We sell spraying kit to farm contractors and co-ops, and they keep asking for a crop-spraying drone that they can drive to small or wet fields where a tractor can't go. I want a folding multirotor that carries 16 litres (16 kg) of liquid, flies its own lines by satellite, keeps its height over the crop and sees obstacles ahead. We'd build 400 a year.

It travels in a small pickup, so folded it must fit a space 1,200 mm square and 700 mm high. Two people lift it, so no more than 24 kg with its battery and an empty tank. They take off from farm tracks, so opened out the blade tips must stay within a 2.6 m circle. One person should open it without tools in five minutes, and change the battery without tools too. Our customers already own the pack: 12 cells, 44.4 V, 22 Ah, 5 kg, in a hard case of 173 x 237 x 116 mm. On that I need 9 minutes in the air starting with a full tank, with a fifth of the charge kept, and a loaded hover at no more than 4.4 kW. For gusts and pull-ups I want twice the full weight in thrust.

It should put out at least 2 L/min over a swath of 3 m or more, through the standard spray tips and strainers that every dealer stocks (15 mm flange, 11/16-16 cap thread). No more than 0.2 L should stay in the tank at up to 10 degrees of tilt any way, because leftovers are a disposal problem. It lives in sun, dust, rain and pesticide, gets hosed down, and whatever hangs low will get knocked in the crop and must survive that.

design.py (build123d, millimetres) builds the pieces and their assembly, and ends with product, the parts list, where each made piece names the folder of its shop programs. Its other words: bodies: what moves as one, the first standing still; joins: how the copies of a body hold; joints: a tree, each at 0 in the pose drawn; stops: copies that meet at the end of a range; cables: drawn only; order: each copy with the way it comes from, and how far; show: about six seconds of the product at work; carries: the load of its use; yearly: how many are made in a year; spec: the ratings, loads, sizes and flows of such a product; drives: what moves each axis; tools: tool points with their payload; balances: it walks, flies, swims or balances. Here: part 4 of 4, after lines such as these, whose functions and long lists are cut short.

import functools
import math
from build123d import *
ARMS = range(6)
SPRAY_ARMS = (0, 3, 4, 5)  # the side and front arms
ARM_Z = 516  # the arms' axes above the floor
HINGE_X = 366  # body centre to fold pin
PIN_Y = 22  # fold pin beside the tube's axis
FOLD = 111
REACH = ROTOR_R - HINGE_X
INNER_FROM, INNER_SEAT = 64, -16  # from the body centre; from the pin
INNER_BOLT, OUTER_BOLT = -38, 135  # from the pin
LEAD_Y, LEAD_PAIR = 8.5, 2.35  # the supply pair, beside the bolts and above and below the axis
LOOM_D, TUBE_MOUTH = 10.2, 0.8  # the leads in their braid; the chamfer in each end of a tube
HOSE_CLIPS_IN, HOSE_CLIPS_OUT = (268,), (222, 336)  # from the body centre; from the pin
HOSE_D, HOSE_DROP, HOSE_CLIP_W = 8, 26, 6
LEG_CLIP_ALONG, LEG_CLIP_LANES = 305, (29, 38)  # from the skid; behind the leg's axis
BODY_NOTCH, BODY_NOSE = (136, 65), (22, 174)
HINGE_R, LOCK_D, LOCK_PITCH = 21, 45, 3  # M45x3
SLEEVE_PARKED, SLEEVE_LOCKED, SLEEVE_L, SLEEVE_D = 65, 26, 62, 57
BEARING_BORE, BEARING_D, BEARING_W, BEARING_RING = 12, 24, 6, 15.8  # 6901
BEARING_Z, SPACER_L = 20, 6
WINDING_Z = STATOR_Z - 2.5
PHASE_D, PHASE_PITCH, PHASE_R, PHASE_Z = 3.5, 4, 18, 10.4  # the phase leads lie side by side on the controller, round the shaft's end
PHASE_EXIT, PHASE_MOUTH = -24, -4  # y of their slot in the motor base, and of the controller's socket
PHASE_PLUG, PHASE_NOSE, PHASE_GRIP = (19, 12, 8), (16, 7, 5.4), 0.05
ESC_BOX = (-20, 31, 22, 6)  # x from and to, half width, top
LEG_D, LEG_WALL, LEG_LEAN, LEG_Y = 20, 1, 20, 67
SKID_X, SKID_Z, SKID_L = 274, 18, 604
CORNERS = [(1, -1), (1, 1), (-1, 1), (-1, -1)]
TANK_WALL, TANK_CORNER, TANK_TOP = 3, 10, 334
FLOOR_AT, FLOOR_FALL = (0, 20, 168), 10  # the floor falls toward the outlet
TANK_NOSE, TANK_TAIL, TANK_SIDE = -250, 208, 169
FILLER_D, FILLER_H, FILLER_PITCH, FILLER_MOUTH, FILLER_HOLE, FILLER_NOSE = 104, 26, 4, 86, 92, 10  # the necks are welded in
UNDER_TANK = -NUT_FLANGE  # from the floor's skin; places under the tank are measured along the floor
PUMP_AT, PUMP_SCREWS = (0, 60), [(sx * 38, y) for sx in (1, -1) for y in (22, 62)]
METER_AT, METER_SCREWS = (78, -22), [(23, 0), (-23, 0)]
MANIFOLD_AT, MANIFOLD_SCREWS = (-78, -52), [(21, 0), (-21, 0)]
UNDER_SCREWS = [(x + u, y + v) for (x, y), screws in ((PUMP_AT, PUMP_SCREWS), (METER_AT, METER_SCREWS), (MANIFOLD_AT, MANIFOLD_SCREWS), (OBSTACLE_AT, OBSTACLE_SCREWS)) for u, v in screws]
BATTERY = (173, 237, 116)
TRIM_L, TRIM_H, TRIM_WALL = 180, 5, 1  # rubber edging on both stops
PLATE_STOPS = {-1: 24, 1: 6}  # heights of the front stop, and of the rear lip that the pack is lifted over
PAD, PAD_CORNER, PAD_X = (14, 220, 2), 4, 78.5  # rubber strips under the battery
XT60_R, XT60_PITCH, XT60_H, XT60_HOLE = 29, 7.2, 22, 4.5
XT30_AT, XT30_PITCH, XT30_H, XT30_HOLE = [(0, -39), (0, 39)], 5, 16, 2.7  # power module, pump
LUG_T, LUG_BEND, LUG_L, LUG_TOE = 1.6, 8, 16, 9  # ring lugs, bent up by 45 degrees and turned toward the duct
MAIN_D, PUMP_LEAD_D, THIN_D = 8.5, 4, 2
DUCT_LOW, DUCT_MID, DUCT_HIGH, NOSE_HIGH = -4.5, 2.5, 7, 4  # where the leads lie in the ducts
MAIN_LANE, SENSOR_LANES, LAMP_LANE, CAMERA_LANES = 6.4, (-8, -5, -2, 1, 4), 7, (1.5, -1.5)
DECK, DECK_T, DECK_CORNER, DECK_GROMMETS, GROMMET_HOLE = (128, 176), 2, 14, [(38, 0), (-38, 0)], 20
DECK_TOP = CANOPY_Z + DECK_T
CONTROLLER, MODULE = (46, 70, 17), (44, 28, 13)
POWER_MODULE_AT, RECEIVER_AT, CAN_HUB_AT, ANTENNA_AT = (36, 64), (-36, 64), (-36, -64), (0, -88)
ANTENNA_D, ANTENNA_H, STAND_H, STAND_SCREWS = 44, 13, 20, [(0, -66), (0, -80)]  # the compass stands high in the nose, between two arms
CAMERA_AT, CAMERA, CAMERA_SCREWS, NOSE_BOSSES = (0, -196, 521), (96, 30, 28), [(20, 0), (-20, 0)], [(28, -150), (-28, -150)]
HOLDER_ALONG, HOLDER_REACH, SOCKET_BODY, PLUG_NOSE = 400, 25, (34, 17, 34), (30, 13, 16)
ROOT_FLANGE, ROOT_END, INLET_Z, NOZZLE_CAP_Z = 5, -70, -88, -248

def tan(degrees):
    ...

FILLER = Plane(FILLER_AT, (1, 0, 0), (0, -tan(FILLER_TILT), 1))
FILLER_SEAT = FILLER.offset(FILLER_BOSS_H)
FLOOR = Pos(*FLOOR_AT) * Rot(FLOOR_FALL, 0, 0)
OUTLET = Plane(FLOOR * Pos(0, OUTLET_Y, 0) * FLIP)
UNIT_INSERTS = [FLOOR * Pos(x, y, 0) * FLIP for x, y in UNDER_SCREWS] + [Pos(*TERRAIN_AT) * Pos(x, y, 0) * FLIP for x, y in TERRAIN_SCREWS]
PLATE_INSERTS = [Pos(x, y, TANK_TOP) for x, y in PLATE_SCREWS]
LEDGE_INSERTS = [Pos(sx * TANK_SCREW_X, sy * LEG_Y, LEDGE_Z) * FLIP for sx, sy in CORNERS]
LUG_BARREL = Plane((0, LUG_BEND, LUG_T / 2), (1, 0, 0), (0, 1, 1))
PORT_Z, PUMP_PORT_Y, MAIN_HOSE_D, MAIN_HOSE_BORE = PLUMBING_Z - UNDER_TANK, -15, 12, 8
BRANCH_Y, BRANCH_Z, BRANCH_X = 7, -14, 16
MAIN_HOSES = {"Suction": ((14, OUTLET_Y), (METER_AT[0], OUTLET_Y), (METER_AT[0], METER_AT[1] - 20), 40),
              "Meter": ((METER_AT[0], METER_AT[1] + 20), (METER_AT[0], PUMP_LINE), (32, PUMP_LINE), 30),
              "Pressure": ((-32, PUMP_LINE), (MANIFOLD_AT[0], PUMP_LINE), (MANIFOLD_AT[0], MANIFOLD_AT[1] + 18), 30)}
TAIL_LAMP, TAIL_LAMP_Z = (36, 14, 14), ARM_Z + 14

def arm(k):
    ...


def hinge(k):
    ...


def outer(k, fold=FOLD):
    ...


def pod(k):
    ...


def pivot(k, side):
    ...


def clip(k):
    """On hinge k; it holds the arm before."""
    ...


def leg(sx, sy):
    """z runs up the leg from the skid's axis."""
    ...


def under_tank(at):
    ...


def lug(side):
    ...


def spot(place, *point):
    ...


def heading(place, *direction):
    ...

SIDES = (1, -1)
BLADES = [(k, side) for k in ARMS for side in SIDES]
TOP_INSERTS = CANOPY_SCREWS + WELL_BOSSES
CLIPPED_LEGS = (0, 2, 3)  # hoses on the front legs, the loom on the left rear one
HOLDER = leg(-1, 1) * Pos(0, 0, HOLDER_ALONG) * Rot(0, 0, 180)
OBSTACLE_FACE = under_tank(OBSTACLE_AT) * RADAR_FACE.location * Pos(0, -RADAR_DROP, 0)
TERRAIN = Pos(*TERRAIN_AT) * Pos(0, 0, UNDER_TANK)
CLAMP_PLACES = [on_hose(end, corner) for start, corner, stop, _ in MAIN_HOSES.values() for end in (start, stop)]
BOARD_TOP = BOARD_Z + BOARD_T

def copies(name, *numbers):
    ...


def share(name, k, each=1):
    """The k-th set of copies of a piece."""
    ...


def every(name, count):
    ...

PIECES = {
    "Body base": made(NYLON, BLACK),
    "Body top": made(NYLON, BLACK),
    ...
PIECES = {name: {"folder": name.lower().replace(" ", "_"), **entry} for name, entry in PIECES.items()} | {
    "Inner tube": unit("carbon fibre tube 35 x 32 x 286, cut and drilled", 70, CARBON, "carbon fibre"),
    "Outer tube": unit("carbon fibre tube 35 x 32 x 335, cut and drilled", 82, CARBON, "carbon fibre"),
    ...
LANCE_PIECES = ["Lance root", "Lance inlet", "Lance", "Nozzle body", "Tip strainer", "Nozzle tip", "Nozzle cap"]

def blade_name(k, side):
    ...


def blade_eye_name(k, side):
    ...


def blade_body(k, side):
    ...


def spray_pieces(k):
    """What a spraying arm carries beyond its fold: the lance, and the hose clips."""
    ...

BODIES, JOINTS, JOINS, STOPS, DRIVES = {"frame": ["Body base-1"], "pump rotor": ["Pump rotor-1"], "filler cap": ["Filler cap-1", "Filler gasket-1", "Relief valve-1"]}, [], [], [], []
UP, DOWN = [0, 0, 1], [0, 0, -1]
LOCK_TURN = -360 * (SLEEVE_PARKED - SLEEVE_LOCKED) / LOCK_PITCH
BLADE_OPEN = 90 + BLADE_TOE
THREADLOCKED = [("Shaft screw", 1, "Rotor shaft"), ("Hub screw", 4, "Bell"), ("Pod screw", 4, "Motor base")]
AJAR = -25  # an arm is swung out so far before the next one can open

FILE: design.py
for k in ARMS:
    n, before = k + 1, (k - 1) % len(ARMS) + 1
    own = lambda *names: [f"{name}-{n}" for name in names]
    unfolded = {f"fold {i + 1}": -FOLD for i in ARMS}
    BODIES[f"arm {n}"] = (own("Outer hinge", "Outer tube", "Drag ring", "Motor base", "Pod shell", "Speed controller", "Phase plug", "Stator", "Bearing spacer", "Circlip") + copies("Tube bolt", 6 + k) + copies("Tube nut", 6 + k)
                          + share("Pod screw", k, 4) + share("Bearing outer ring", k, 2) + sum(spray_pieces(k), []))
    BODIES[f"sleeve {n}"] = own("Lock sleeve")
    BODIES[f"rotor {n}"] = (own("Bell", "Magnet ring", "Rotor shaft", "Shaft spacer", "Shaft washer", "Shaft screw", "Hub", "Hub plate") + share("Hub screw", k, 4) + share("Bearing inner ring", k, 2)
                            + share("Blade bush", k, 2) + share("Blade washer", k, 4) + share("Disc spring", k, 2) + share("Pivot washer", k, 2) + share("Blade screw", k, 2))
    JOINTS += [
        {"name": f"fold {n}", "type": "hinge", "on": "frame", "moves": f"arm {n}", "at": spot(hinge(k), 0, PIN_Y, 0), "axis": UP, "range": [-FOLD, 0], "after": {f"fold {before}": AJAR},
         "holds_by": [f"Parking clip-{n % len(ARMS) + 1}", f"Outer tube-{n}"]},
        {"name": f"lock {n}", "type": "screw", "on": f"arm {n}", "moves": f"sleeve {n}", "at": spot(outer(k), SLEEVE_PARKED, 0, 0), "axis": heading(outer(k), 1, 0, 0), "pitch": LOCK_PITCH, "range": [LOCK_TURN, 0], "after": unfolded},
        {"name": f"rotor {n}", "type": "hinge", "on": f"arm {n}", "moves": f"rotor {n}", "at": spot(pod(k), 0, 0, BEARING_Z + BEARING_W), "axis": UP, "after": unfolded},
    ]
    for i, side in enumerate(SIDES):
        BODIES[blade_body(k, side)] = [blade_name(k, side), blade_eye_name(k, side)]
        JOINS.append([blade_eye_name(k, side), blade_name(k, side), "press"])
        JOINTS.append({"name": blade_body(k, side), "type": "hinge", "on": f"rotor {n}", "moves": blade_body(k, side), "at": pivot(k, side).position, "axis": [0, 0, -side], "range": [0, 2 * BLADE_OPEN],
                       "after": unfolded, "holds_by": [f"Blade washer-{4 * k + 2 * i + 2}", blade_name(k, side)]})
    STOPS += [{"joint": f"fold {n}", "at": -FOLD, "between": own("Inner hinge", "Outer hinge")}, {"joint": f"lock {n}", "at": LOCK_TURN, "between": own("Lock sleeve", "Inner hinge")}]
    # A rotor lifts 59 N at 2,650 rpm and 2.1 N m, hovering at 36 kg, and 147 N at 4,200 rpm and 5.3 N m, which takes 46 V.
    DRIVES.append({"joint": f"rotor {n}", "by": own("Stator", "Magnet ring"), "rated": 2.8, "peak": 5.5, "speed": 4600 * 6, "brake": False})
    JOINS += [[*own(a, b), how] for a, b, how in (("Inner tube", "Inner hinge", "glue"), ("Outer tube", "Outer hinge", "glue"), ("Outer tube", "Motor base", "clamp"), ("Outer tube", "Pod shell", "clamp"),
                                                  ("Stator", "Motor base", "glue"), ("Magnet ring", "Bell", "press"), ("Rotor shaft", "Bell", "press"), ("Speed controller", "Pod shell", "glue"),
                                                  ("Circlip", "Motor base", "snap"), ("Tube plug", "Inner tube", "press"), ("Phase plug", "Speed controller", "press"))]
    JOINS += [join for pivot_bush, bolt in zip(share("Blade bush", k, 2), share("Blade screw", k, 2)) for join in ([pivot_bush, f"Hub-{n}", "press"], [bolt, pivot_bush, "glue"])]
    # The outer rings are a transition fit, between a shoulder and the circlip
    JOINS += [[ring, f"Motor base-{n}", "press"] for ring in share("Bearing outer ring", k, 2)] + [[ring, f"Rotor shaft-{n}", "press"] for ring in share("Bearing inner ring", k, 2)]
    JOINS += [[c, f"{into}-{n}", "glue"] for name, each, into in THREADLOCKED for c in share(name, k, each)]
    JOINS += [[f"{name}-{n}", "Power board-1", "solder"] for name in ("Motor plug", "Arm fuse")]
for i, k in enumerate(SPRAY_ARMS):
    JOINS.append([f"Lance inlet-{i + 1}", f"Lance root-{i + 1}", "snap"])
    JOINS += [[f"Lance-{i + 1}", f"{end}-{i + 1}", "glue"] for end in ("Lance inlet", "Nozzle body")]  # thread sealant, as the parallel threads carry 4 bar
    JOINS += [[f"Hose clip-{i + 1}", f"Inner tube-{k + 1}", "press"]] + [[ring, f"Outer tube-{k + 1}", "press"] for ring in spray_pieces(k)[1]]
for i in range(len(CORNERS)):
    JOINS += [[f"{name}-{i + 1}", f"Skid-{i // 2 + 1}", how] for name, how in (("Skid sleeve", "press"), ("Skid cap", "glue"))]
JOINS += [[f"Leg clip-{n + 1}", f"Leg-{i + 1}", "press"] for n, i in enumerate(CLIPPED_LEGS)]
AVIONICS = ["Flight controller-1", "Power module-1", "Receiver-1", "CAN hub-1"]
SMALL_INSERTS, LARGE_INSERTS = every("Tank insert M4", len(UNIT_INSERTS + PLATE_INSERTS)), every("Tank insert M6", len(LEDGE_INSERTS))
# The knurled inserts are melted in, the avionics sit on foam tape, and the straps close by hook and loop
JOINS += [[c, "Body top-1", "press"] for c in every("Insert M3", len(TOP_INSERTS))] + [[c, "Body base-1", "press"] for c in every("Insert M4", 16)] + [[c, "Tank-1", "press"] for c in SMALL_INSERTS + LARGE_INSERTS]
JOINS += [[c, "Deck-1", "glue"] for c in AVIONICS] + [[c, "Power board-1", "solder"] for c in every("Small plug", 2)] + [[c, "Deck-1", "snap"] for c in every("Grommet", 2)]
JOINS += [[c, other, "tie"] for c in every("Strap", 2) for other in ("Battery-1", "Battery plate-1")]
JOINS += [[f"{hose} hose-1", f"{end}-1", "press"] for hose, ends in (("Suction", ("Tank outlet", "Flow meter")), ("Meter", ("Flow meter", "Pump")), ("Pressure", ("Pump", "Manifold"))) for end in ends]
JOINS += [[ring, f"{hose} hose-1", "clamp"] for i, hose in enumerate(MAIN_HOSES) for ring in share("Hose clamp", i, 2)]
JOINS += [[c, "Power board-1", "press"] for c in every("Main terminal", 2)] + [["Satellite antenna-1", "Antenna stand-1", "glue"]]
JOINS += [[neck, "Tank-1", "weld"] for neck in ("Filler neck-1", "Outlet neck-1")]  # spin-welded
JOINS += [["Filler basket-1", "Filler neck-1", "rests"], ["Canopy seal-1", "Body top-1", "glue"]]  # the seal is self-adhesive
JOINS += [[c, half, "glue"] for c in every("Seam sealant", 2) for half in ("Body base-1", "Body top-1")]
JOINS += [[c, "Battery plate-1", "glue"] for c in every("Battery pad", 2) + every("Edge trim", 2)] + [["Relief valve-1", "Filler cap-1", "snap"], ["Filler gasket-1", "Filler cap-1", "press"]]
JOINS += [["Tail lamp-1", "Body top-1", "glue"], ["Plug holder-1", "Leg-3", "clamp"], ["Main socket-1", "Plug holder-1", "glue"]]
JOINS.append(["Battery plug-1", "Main socket-1", "press"])  # it holds by its sprung contacts, and is pulled by hand
JOINTS.append({"name": "filler", "type": "screw", "on": "frame", "moves": "filler cap", "at": FILLER_SEAT.origin, "axis": FILLER.z_dir, "pitch": FILLER_PITCH,
               "range": [0, 360 * (FILLER_H - FILLER_NOSE) / FILLER_PITCH], "comes_out": True})
JOINTS.append({"name": "pump", "type": "hinge", "on": "frame", "moves": "pump rotor", "at": spot(under_tank(PUMP_AT), 0, 10, PORT_Z), "axis": heading(FLOOR, 0, 1, 0)})
DRIVES.append({"joint": "pump", "by": ["Pump-1", "Pump rotor-1"], "rated": 0.15, "peak": 0.3, "speed": 3000 * 6, "brake": False})


# ---------------------------------------------------------------- order of assembly
def put(what, way=None, travel=60):
    return {"put": [what] if isinstance(what, str) else what, **({"from": list(way), "travel": travel} if way else {})}


def propeller_steps(k):
    washers = share("Blade washer", k, 4)
    return [put(f"Hub-{k + 1}"), put(share("Blade bush", k, 2), DOWN), put(washers[::2], UP), *(put(f"@{blade_body(k, side)}", UP) for side in (SIDES[::-1] if k % 2 else SIDES)), put(washers[1::2], UP),
            put(share("Disc spring", k, 2), UP), put(f"Hub plate-{k + 1}", UP), put(share("Pivot washer", k, 2), UP), put(share("Blade screw", k, 2), UP)]


def arm_steps(k):
    """Bell, motor and outer arm, each built aside."""
    n, out = k + 1, heading(outer(k), 1, 0, 0)
    bearings = list(zip(share("Bearing outer ring", k, 2), share("Bearing inner ring", k, 2)))
    return [
        {"group": f"bell {n}", "steps": [put(f"Bell-{n}"), put(f"Magnet ring-{n}", DOWN), put(f"Rotor shaft-{n}", UP)]},
        {"group": f"motor {n}", "steps": [put(f"Motor base-{n}"), put(list(bearings[0]), UP), put([f"Bearing spacer-{n}", f"Shaft spacer-{n}"], UP), put(list(bearings[1]), UP), put(f"Circlip-{n}", UP),
                                          put(f"Stator-{n}", UP), put(f"@bell {n}", UP), put(f"Shaft washer-{n}", DOWN), put(f"Shaft screw-{n}", DOWN)]},
        {"group": f"pod shell {n}", "steps": [put(f"Pod shell-{n}"), put(f"Speed controller-{n}", UP), put(f"Phase plug-{n}", heading(pod(k), 0, 1, 0), 12)]},
        {"group": f"outer arm {n}", "steps": [put(f"Outer hinge-{n}"), {"put": [f"Drag ring-{n}"], "in_place": "opened"}, put(f"Lock sleeve-{n}", out, 100), put(f"Outer tube-{n}", out, 100),
                                              put(f"Tube bolt-{n + 6}", UP), put(f"Tube nut-{n + 6}", DOWN),
                                              *(put(c, out, 240) for c in spray_pieces(k)[1]), put(f"@motor {n}", UP), put(f"@pod shell {n}", DOWN), put(share("Pod screw", k, 4), DOWN)]},
        {"put": [f"@outer arm {n}"], "path": [list(out * 30), [0, 0, 160]]},
        put(f"Fold pin-{n}", UP), put(f"Pin washer-{n}", DOWN), put(f"Pin nut-{n}", DOWN),
        put(f"Parking clip-{n % len(ARMS) + 1}", UP) | {"turn": {"at": clip(k + 1).position, "axis": out, "angle": 90}},
    ]


def inner_arm_steps(k):
    n, out = k + 1, heading(arm(k), 1, 0, 0)
    return [put(f"Root cap-{n}", out, 220), *([put(f"Hose clip-{SPRAY_ARMS.index(k) + 1}", out, 120)] if k in SPRAY_ARMS else []), put(f"Tube plug-{n}", out, 20), put(f"Inner hinge-{n}", out, 80)]


def leg_steps(i, names):
    down = heading(leg(*CORNERS[i]), 0, 0, -1)
    return [put(f"{name}-{i + 1}", down, 300) for name in names]


def cross_bolt_steps(first):
    return [step for i, (_, sy) in enumerate(CORNERS) for step in (put(f"Leg bolt-{first + i}", [0, sy, 0], 45), put(f"Leg nut-{first + i}", [0, -sy, 0], 20))]


def skid_steps(s):
    corners = (2 * s, 2 * s + 1)
    inward, outward = (heading(leg(*CORNERS[2 * s]), way, 0, 0) for way in (-1, 1))
    outer_halves, inner_halves = ([2 * i + face for i in corners] for face in (0, 1))
    return [put(copies("Tee half", *inner_halves), inward, 30), put(f"Skid-{s + 1}", outward), put(copies("Tee half", *outer_halves), outward),
            put(copies("Tee nut", *outer_halves), inward, 20), put(copies("Tee nut", *inner_halves), outward, 20), put(copies("Tee bolt", *outer_halves), outward), put(copies("Tee bolt", *inner_halves), inward),
            *(put(f"{name}-{i + 1}", [0, CORNERS[i][1], 0], 230) for i in corners for name in ("Skid sleeve", "Skid cap"))]


def lance_steps(n):
    root, *rest = (f"{name}-{n + 1}" for name in LANCE_PIECES)
    return [put(root, DOWN), put(share("Limiter", n, 2), DOWN), put(share("Lance screw", n, 2), DOWN), *(put(c, DOWN, 40) for c in rest)]


HOLDER_DOWN, HOLDER_SIDE, FLOOR_DOWN = heading(HOLDER, 0, 0, -1), heading(HOLDER, 1, 0, 0), OUTLET.z_dir
ORDER = [
    put("Body base-1"), put(every("Insert M4", 16), DOWN), put(every("Root bush", 6), UP), *(put(f"Inner tube-{k + 1}", heading(arm(k), 1, 0, 0), 140) for k in ARMS),
    put(["Tail grommet-1", "Nose grommet-1"], UP), {"put": every("Seam sealant", 2), "in_place": "poured"}, put("Body top-1", UP), put(every("Insert M3", len(TOP_INSERTS)), UP),
    put(every("Root nut", 12), DOWN), put(every("Root bolt", 12), UP, 80),
    *(step for k in ARMS for step in inner_arm_steps(k)), put(every("Tube bolt", 6), UP), put(every("Tube nut", 6), DOWN),
    {"group": "power board", "steps": [put("Board cover-1"), put("Power board-1", UP), put(every("Arm fuse", 6) + every("Motor plug", 6) + every("Small plug", 2) + every("Main terminal", 2), UP), put(every("Board screw", 4), UP),
                                       put(every("Cable lug", 2), UP), put(every("Terminal screw", 2), UP)]},
    put("@power board", DOWN), put("Camera bracket-1", DOWN), put(every("Body screw", 6), DOWN), put("Camera-1", [0, -1, 0]), put(every("Camera screw", 2), DOWN), put("Tail lamp-1", [0, 1, 0]),
    put(every("Leg socket", 4), DOWN), put(every("Socket screw", 16), DOWN),
    *(step for i in range(4) for step in leg_steps(i, ["Leg"])), *cross_bolt_steps(1),
    put("Plug holder-1", HOLDER_DOWN, 420), put("Holder screw-1", HOLDER_SIDE, 25), put("Holder nut-1", -HOLDER_SIDE, 20), put("Main socket-1", HOLDER_DOWN),
    *(put(f"Leg clip-{n + 1}", heading(leg(*CORNERS[i]), 0, 0, -1), LEG_CLIP_ALONG) for n, i in enumerate(CLIPPED_LEGS)),
    {"group": "obstacle radar", "steps": [put("Radar bracket-1"), put("Obstacle radar-1", [0, -1, 0]), put(every("Radar screw", 2), [0, 1, 0])]},
    {"group": "filler cap", "steps": [put("Filler cap-1"), put(["Filler gasket-1", "Relief valve-1"], -FILLER.z_dir)]},
    {"group": "tank", "steps": [put("Tank-1"), put(SMALL_INSERTS[:len(UNDER_SCREWS)], FLOOR_DOWN), put(SMALL_INSERTS[len(UNDER_SCREWS):len(UNIT_INSERTS)] + LARGE_INSERTS, DOWN), put(SMALL_INSERTS[len(UNIT_INSERTS):], UP),
                                put("Filler neck-1", FILLER.z_dir), put("Outlet neck-1", FLOOR_DOWN), put(["Tank outlet-1", "Outlet nut-1"], FLOOR_DOWN),
                                put("Terrain radar-1", DOWN), put(copies("Unit screw", len(UNDER_SCREWS), len(UNDER_SCREWS) + 1), DOWN),
                                put(["Pump-1", "Pump rotor-1"], FLOOR_DOWN), put(["Flow meter-1", "Manifold-1"], FLOOR_DOWN), put("@obstacle radar", FLOOR_DOWN), put(every("Unit screw", len(UNDER_SCREWS)), FLOOR_DOWN, 80),
                                {"put": ["Suction hose-1", "Meter hose-1", "Pressure hose-1"], "in_place": "threaded"}, {"put": every("Hose clamp", len(CLAMP_PLACES)), "in_place": "threaded"},
                                put("Battery plate-1", UP), put(every("Plate washer", 4), UP), put(every("Plate screw", 4), UP), put(every("Battery pad", 2) + every("Edge trim", 2), UP),
                                put("Filler basket-1", FILLER.z_dir, 90), put("@filler cap", FILLER.z_dir)]},
    put("@tank", DOWN, 400), *(step for i in range(4) for step in leg_steps(i, ["Tank bracket"])), *cross_bolt_steps(5), put(every("Tank washer", 4), DOWN, 100), put(every("Tank screw", 4), DOWN, 100),
    *skid_steps(0), *skid_steps(1),
    *(step for k in ARMS for step in arm_steps(k)), put(every("Clip screw", 12), UP), put(every("Clip nut", 12), DOWN),
    *(step for n in range(len(SPRAY_ARMS)) for step in lance_steps(n)),
    {"group": "deck", "steps": [put("Deck-1"), put("Antenna stand-1", UP), put(every("Stand screw", 2), DOWN), put(every("Grommet", 2), UP)]},
    put("@deck", UP), put(every("Deck screw", 4), UP), put([*AVIONICS, "Satellite antenna-1"], UP),
    put("Canopy seal-1", UP), put("Canopy-1", UP, 100), put(every("Sealing washer", 6), UP), put(every("Canopy screw", 6), UP),
    {"put": ["Battery-1"], "path": [[0, 0, PLATE_STOPS[1] + TRIM_WALL - PAD[2] + 0.5], [0, 400, 0]]}, {"put": every("Strap", 2), "in_place": "threaded"},
    *({"group": blade_body(*b), "steps": [put(blade_name(*b)), put(blade_eye_name(*b), UP, 20)]} for b in BLADES),
    *(step for k in ARMS for step in ({"group": f"propeller {k + 1}", "steps": propeller_steps(k)}, put(f"@propeller {k + 1}", UP), put(share("Hub screw", k, 4), UP))),
    put("Battery plug-1", HOLDER_DOWN, 20),  # last, so that no motor can start under a hand
]


# ---------------------------------------------------------------- leads and hoses
def run(body, place, corners, radius):
    """Points and directions along straight lengths that are joined by bends of the radius."""
    points = [spot(place, *corner) for corner in corners]
    ways = [(b - a).normalized() for a, b in zip(points, points[1:])]
    marks = [(points[0], ways[0])]
    for point, a, b in zip(points[1:], ways, ways[1:]):
        back = radius * tan(a.get_angle(b) / 2)
        marks += [(point - a * back, a), (point + b * back, b)]
    marks.append((points[-1], ways[-1]))
    return [[body, list(p), list(way)] for i, (p, way) in enumerate(marks) if i == 0 or (p - marks[i - 1][0]).length > 0.5]


def cable(d, finish, *runs):
    return {"d": d, "finish": finish, "through": [mark for part in runs for mark in part]}


def round_pin(k, y, z):
    """A bight round the fold pin, which slips back into the tubes when the arm is opened."""
    return [[body, list(spot(outer(k, FOLD * part), 0, y, z)), list(heading(outer(k, FOLD * part), 1, 0, 0))] for body, part in (("frame", 0), (f"arm {k + 1}", 1))]


def fixed(corners, radius):
    return run("frame", Pos(), corners, radius)


RED, DARK, WHITE = "red rubber", "black rubber", "white rubber"
POWER_BEND, MAIN_BEND, THIN_BEND, HOSE_BEND, SIGNAL_OUT = 13.8, 26, 7, 27, 3.6
PLUG_TOP, PORT_LEVEL, BY_BELT, TAIL_TURN = BOARD_TOP + XT60_H - ARM_Z, DECK_TOP + 9, TANK_SIDE + 9, BODY_NOSE[1] + 36


def beyond_fold(k, y, z):
    """Round the pin, past the plain shank of the tube's bolt, and in a loose wave to the controller; the wave takes up the 26 mm that opening the arm pushes back."""
    wave = [(OUTER_BOLT + 25 + 56 * i, side * LEAD_Y + y, z) for i, side in enumerate((1, -1, 1, -1, 0))]
    return round_pin(k, LEAD_Y + y, z) + run(f"arm {k + 1}", outer(k), [(30, LEAD_Y + y, z), *wave, (REACH + ESC_BOX[0], y, z)], 4 * LOOM_D)


def phase_lead(k, lane):
    """Down through the motor base and half round the pod to the plug, 80 to 105 mm: it is plugged in while the shell hangs 50 mm below."""
    body, r, tail = f"arm {k + 1}", PHASE_R + lane * PHASE_PITCH, PHASE_MOUTH + PHASE_PLUG[1]
    drop = run(body, pod(k), [(-r, PHASE_EXIT, WINDING_Z), (-r, PHASE_EXIT, PHASE_Z), (-r, PHASE_MOUTH, PHASE_Z)], 3 * PHASE_D)
    return cable(PHASE_D, DARK, drop, run(body, pod(k), [(-r, tail, PHASE_Z), (-r, tail + r, PHASE_Z), (r, tail + r, PHASE_Z), (r, tail, PHASE_Z)], r))


def arm_leads(k):
    """The narrowest way for the loom and its XT60 is 13.5 by 31, beside a tube's bolt. The braid round the pair and the signal lead is left off"""
    body, x, gate, pin = f"arm {k + 1}", XT60_R, HINGE_X + INNER_SEAT, XT60_PITCH / 2
    side = 1 if k in (0, 1, 5) else -1
    rise = (side * DECK_GROMMETS[0][0] + side * 3, (0, 3, 3, 0, -3, -3)[k])
    across_well = [] if k % 3 == 0 else [(25, LEAD_Y, 16)]
    signal = [(side * CONTROLLER[0] / 2, rise[1], PORT_LEVEL), (*rise, PORT_LEVEL), (*rise, ARM_Z + 18)]
    signal += [spot(arm(k), *at) for at in (*across_well, (44, 12, 13), (54, 12.5, 0), (110, LEAD_Y + SIGNAL_OUT, 0), (gate, LEAD_Y + SIGNAL_OUT, 0))]
    return [
        cable(4.5, RED, run("frame", arm(k), [(x, pin, PLUG_TOP), (x, pin, 8), (62, LEAD_Y, 4), (110, LEAD_Y, LEAD_PAIR), (gate, LEAD_Y, LEAD_PAIR)], POWER_BEND), beyond_fold(k, 0, LEAD_PAIR)),
        cable(4.5, DARK, run("frame", arm(k), [(x, -pin, PLUG_TOP), (x, -pin, 8), (80, LEAD_Y, -LEAD_PAIR), (gate, LEAD_Y, -LEAD_PAIR)], POWER_BEND), beyond_fold(k, 0, -LEAD_PAIR)),
        cable(THIN_D, WHITE, fixed(signal, THIN_BEND), beyond_fold(k, SIGNAL_OUT, 0)),
        *(phase_lead(k, lane) for lane in (-1, 0, 1)),
    ]


def below(x, y, drop):
    return spot(FLOOR, x, y, UNDER_TANK - drop)


def by_leg(sx, y, along=(SKID_X - BY_BELT) / math.sin(math.radians(LEG_LEAN))):
    """A point beside a leg; without along, where the leg passes the tank's belt."""
    point = spot(leg(sx, 1), 0, 0, along)
    return point.X, y, point.Z


def hose(k):
    """From the distributor, up behind a front leg through its clip, and under the arm to its lance."""
    sx, front = (1 if k in (0, 5) else -1), k in (4, 5)
    y0, y1, low = MANIFOLD_AT[1] + (-BRANCH_Y if front else BRANCH_Y), -LEG_Y + LEG_CLIP_LANES[0 if front else 1], -HOSE_DROP - 9
    climb = [below(MANIFOLD_AT[0] + sx * (BRANCH_X - 4), y0, -BRANCH_Z), below(sx * 126, y0, -BRANCH_Z), (sx * BY_BELT, y1, 186), by_leg(sx, y1), by_leg(sx, y1, 405)]
    climb += [(sx * 150, -90, 450), spot(arm(k), 190, 0, -54)] if front else [spot(arm(k), 150, 0, -56)]
    inner = [spot(arm(k), x, 0, z) for x, z in ((235, -HOSE_DROP), (HOSE_CLIPS_IN[0] + 16, -HOSE_DROP), (HINGE_X - 52, low), (HINGE_X - 30, low))]
    beyond = [(30, 0, low), (OUTER_BOLT + 20, 0, low), (HOSE_CLIPS_OUT[0] - 25, 0, -HOSE_DROP), (REACH + INLET_Z + HOSE_DROP, 0, -HOSE_DROP), (REACH - 16, 0, INLET_Z + 16)]
    return cable(HOSE_D, DARK, fixed(climb + inner, HOSE_BEND), round_pin(k, -4, low), run(f"arm {k + 1}", outer(k), beyond, HOSE_BEND))


def to_pack(pole):
    return [spot(HOLDER, -pole, HOLDER_REACH, -25), spot(HOLDER, -pole, HOLDER_REACH, -56), (-145 - pole, 170 + pole, 352), (-55 + pole, 170 + pole, 385), (-55 + pole, BATTERY[1] / 2, 385)]

def main_leads(side, finish):
    """To the board they pass above and beside the battery, which slides out to the rear."""
    x, z, pole, barrel = MAIN_LANE * side, ARM_Z + DUCT_LOW, 8 * side, lug(side) * LUG_BARREL.location
    to_board = [spot(barrel, 0, 0, LUG_L), spot(barrel, 0, 0, LUG_L + 15), (6 * side, 38, z + 6), (x, 60, z), (x, TAIL_TURN + x, z), (-108 - x, TAIL_TURN + x, z - 24),
                spot(HOLDER, -pole, HOLDER_REACH, 62), spot(HOLDER, -pole, HOLDER_REACH, SOCKET_BODY[2] - 5)]
    return [cable(MAIN_D, finish, fixed(to_board, MAIN_BEND)), cable(MAIN_D, finish, fixed(to_pack(pole), MAIN_BEND))]


def down_the_leg(lane):
    """Through the clip on the left rear leg, and round the tank's belt."""
    y = LEG_Y + LEG_CLIP_LANES[0] - 2.5 + lane
    return [(-182, y + 25, 360), by_leg(-1, y, LEG_CLIP_ALONG + 18), by_leg(-1, y), (-BY_BELT, y, 186), below(-140, y - FLOOR_AT[1], 12)]


def out_of_tail(i, start):
    """From the deck, down the well and through the tail's duct."""
    x, z, rise = SENSOR_LANES[i], ARM_Z + DUCT_HIGH, (-DECK_GROMMETS[0][0] + (0, 3, 0, 3, 0)[i], (-4, -2, 4, 2, 0)[i])
    level, y = ARM_Z + 24 - 2.5 * i, TAIL_TURN + 20 + 3 * i
    return [*start, (*rise, PORT_LEVEL + 4), (*rise, level - 4), (x - 4, 36, level - 4), (x, 54, z), (x, y, z), (-110, y, 478)]


def sensor_lead(i, start, end):
    return cable(THIN_D, DARK, fixed([*out_of_tail(i, start), *down_the_leg(3 * i), *end], THIN_BEND))


def battery_data(start):
    """CAN, by the main plug's signal poles."""
    to_socket = [*out_of_tail(4, start), spot(HOLDER, 0, HOLDER_REACH + 5, 50), spot(HOLDER, 0, HOLDER_REACH + 5, SOCKET_BODY[2] - 5)]
    return [cable(THIN_D, DARK, fixed(to_socket, THIN_BEND)), cable(THIN_D, DARK, fixed(to_pack(0), MAIN_BEND))]


def on_deck(*corners):
    return cable(THIN_D, DARK, fixed([(x, y, PORT_LEVEL - 2) for x, y in corners], THIN_BEND))


# Rails. 44.4 V (50.4 V full), 100 A hovering and 350 A for 10 s: battery, anti-spark plug on the leg (180 A, 400 A for 10 s),
#   two 16 mm2 silicone leads (11 W/m hovering, 24 K more after 10 s at peak), ring lugs on screw terminals, varnished power board.
#   A diode on the board conducts from 57 V and clamps surges at 82 V; all that hangs on the rail bears 100 V.
#   Nothing in the rail can stop all rotors in flight: there is no main fuse, and the pack's protection board cuts only charging.
#   Six XT60 outlets, each behind an 80 A fuse on the board, 17 A hovering and 58 A at peak: two 12 AWG leads each to the 80 A speed controller, three 14 AWG phase leads from its keyed plug to the stator.
#   Two XT30 outlets, each behind a fuse on the board: the pump with its own driver (1.3 A, fused at 5 A; it runs down to 36 V, and the rail sags to 40), and the power module (0.5 A, fused at 2 A).
#   5 V and 12 V, 3 A, from the power module: receiver and flight controller, and through these camera, CAN hub, satellite antenna, tail lamp and flow meter.
# Signals. Flight controller to each speed controller and to the pump (pulse width), from the flow meter (pulses); CAN hub to both radars; receiver to camera.
#   The pack reports charge, cell voltages, current and temperature to the CAN hub, and the power module reports the rail's voltage by its own lead:
#   the flight controller warns at 30 % or 43.5 V, and flies home at 20 % or 42.5 V.
# The motors have no brake or encoder. The radio disarms them, and pulling the battery plug cuts all drives.
# Each small lead is drawn as one cord, with its two to four cores in it, and the branch hoses are drawn as cords too
CABLES = [lead for k in ARMS for lead in arm_leads(k)] + [hose(k) for k in SPRAY_ARMS] + main_leads(-1, RED) + main_leads(1, DARK)
HIGH, SMALL_TOP, EDGE_X, EDGE_Y = PORT_LEVEL + 4, BOARD_TOP + XT30_H, CONTROLLER[0] / 2, CONTROLLER[1] / 2
MODULE_Y, PUMP_END, ANTENNA_PORT = POWER_MODULE_AT[1] - MODULE[1] / 2, PUMP_AT[1] + 72, DECK_TOP + STAND_H + 4
CABLES += [
    cable(PUMP_LEAD_D, DARK, fixed([(*XT30_AT[1], SMALL_TOP), (*XT30_AT[1], ARM_Z + DUCT_MID), (0, TAIL_TURN + 14, ARM_Z + DUCT_MID), (-104, TAIL_TURN + 14, ARM_Z - 24), (-104, TAIL_TURN, 420),
                                    *down_the_leg(13), below(-80, 155, 16), below(0, 155, 16), below(0, PUMP_END, 16)], 12.2)),  # pump supply
    cable(3, RED, fixed([(*XT30_AT[0], SMALL_TOP), (*XT30_AT[0], ARM_Z + 16), (36, 3, ARM_Z + 16), (36, 3, HIGH - 1), (36, MODULE_Y, HIGH - 4)], 10)),  # power module supply
    sensor_lead(0, [(-38, -MODULE_Y, HIGH - 4)], [below(-114, 40, 26), spot(OBSTACLE_FACE, -52, 0, 10), spot(OBSTACLE_FACE, -31, 0, 10)]),  # obstacle radar
    sensor_lead(1, [(-35, -MODULE_Y, HIGH - 4)], [below(-62, 4, 12), spot(TERRAIN, -45, 14, -10), spot(TERRAIN, -28, 14, -10)]),  # terrain radar
    sensor_lead(2, [(-EDGE_X, 4, HIGH)], [below(-60, 14, 8), below(-40, 19, 14), below(METER_AT[0], 19, 14), below(METER_AT[0], METER_AT[1] + 16, 14)]),  # flow meter
    sensor_lead(3, [(-EDGE_X, 2, HIGH)], [below(-84, 140, 24), below(-8, 150, 24), below(-8, PUMP_END, 24)]),  # pump command
    *battery_data([(-41, -MODULE_Y, HIGH - 4)]),
    *(cable(THIN_D, DARK, fixed([(x, MODULE_Y, HIGH - 4), (x, y, HIGH), (x, y, ARM_Z + 18), (lane, -44, ARM_Z + 10), (lane, -64, ARM_Z + NOSE_HIGH), (lane, CAMERA_AT[1] + CAMERA[1] / 2, ARM_Z + NOSE_HIGH)], THIN_BEND))
      for (x, y), lane in zip(((-41, 4.5), (-43.5, 2)), CAMERA_LANES)),  # camera: supply and video
    cable(THIN_D, DARK, fixed([(EDGE_X, -3, HIGH), (35, -3, HIGH), (35, -3, ARM_Z + 20), (LAMP_LANE, 44, ARM_Z + 12), (LAMP_LANE, 62, ARM_Z + DUCT_HIGH),
                          (LAMP_LANE, BODY_NOSE[1] + 9, ARM_Z + DUCT_HIGH), (LAMP_LANE, BODY_NOSE[1] + 9, TAIL_LAMP_Z)], THIN_BEND)),  # tail lamp
    on_deck((19, EDGE_Y), (19, MODULE_Y)), on_deck((-19, EDGE_Y), (-19, MODULE_Y)), on_deck((-19, -EDGE_Y), (-19, -MODULE_Y)),
    cable(THIN_D, DARK, fixed([(0, -EDGE_Y, PORT_LEVEL - 2), (0, -EDGE_Y - 8, PORT_LEVEL - 2), (0, -EDGE_Y - 18, ANTENNA_PORT), (0, ANTENNA_AT[1] + ANTENNA_D / 2, ANTENNA_PORT)], THIN_BEND)),  # satellite antenna
    on_deck(*((x - side * MODULE[0] / 2, y) for (x, y), side in zip((POWER_MODULE_AT, RECEIVER_AT), SIDES))),  # receiver supply
]

product = {
    "name": "Folding six-rotor crop sprayer, 16 L",
    "yearly": 400,
    "pieces": PIECES,
    "bodies": BODIES,
    "joins": JOINS,
    "joints": JOINTS,
    "stops": STOPS,
    "drives": DRIVES,
    "tools": [{"on": "Tank-1", "at": [0, -15, (FLOOR_AT[2] + TANK_TOP) / 2], "payload_kg": 16}],
    "balances": True,
    "cables": CABLES,
    "order": ORDER,
    "carries": [{"on": ["Tank-1"], "newtons": 157}],
    "show": [
        {"move": {f"fold {k + 1}": -FOLD for k in ARMS}, "seconds": 1.6},
        {"move": {f"lock {k + 1}": LOCK_TURN for k in ARMS}, "seconds": 0.8},
        {"move": {blade_body(*b): BLADE_OPEN for b in BLADES}, "seconds": 0.8},
        {"move": {"pump": 1440, **{f"rotor {k + 1}": 1440 if k % 2 else -1440 for k in ARMS}}, "seconds": 3, "steady": True},
    ],
    "spec": {
        "grams": 20000,  # 15 kg empty, and the 5 kg battery
        "size": [None, None, 610],
        "volts": 44.4,
        "watts": 4400,
        # The pressure is that in the tank; beyond the pump it is 3.2 bar at 2.2 L/min, and its bypass opens at 4
        "flows": [{"of": "water", "bar": 0.03, "in": list(FILLER_SEAT.from_local_coords((0, 0, FILLER_H - 5))), "out": list(spot(under_tank(MANIFOLD_AT), 2 - BRANCH_X, BRANCH_Y, BRANCH_Z))}],
        "loads": [{"in": "Tank-1", "bar": 0.03}, {"in": "Pressure hose-1", "bar": 4}, {"in": "Lance-1", "bar": 4}],  # the tank is vented, and bears only its head of water
    },
}
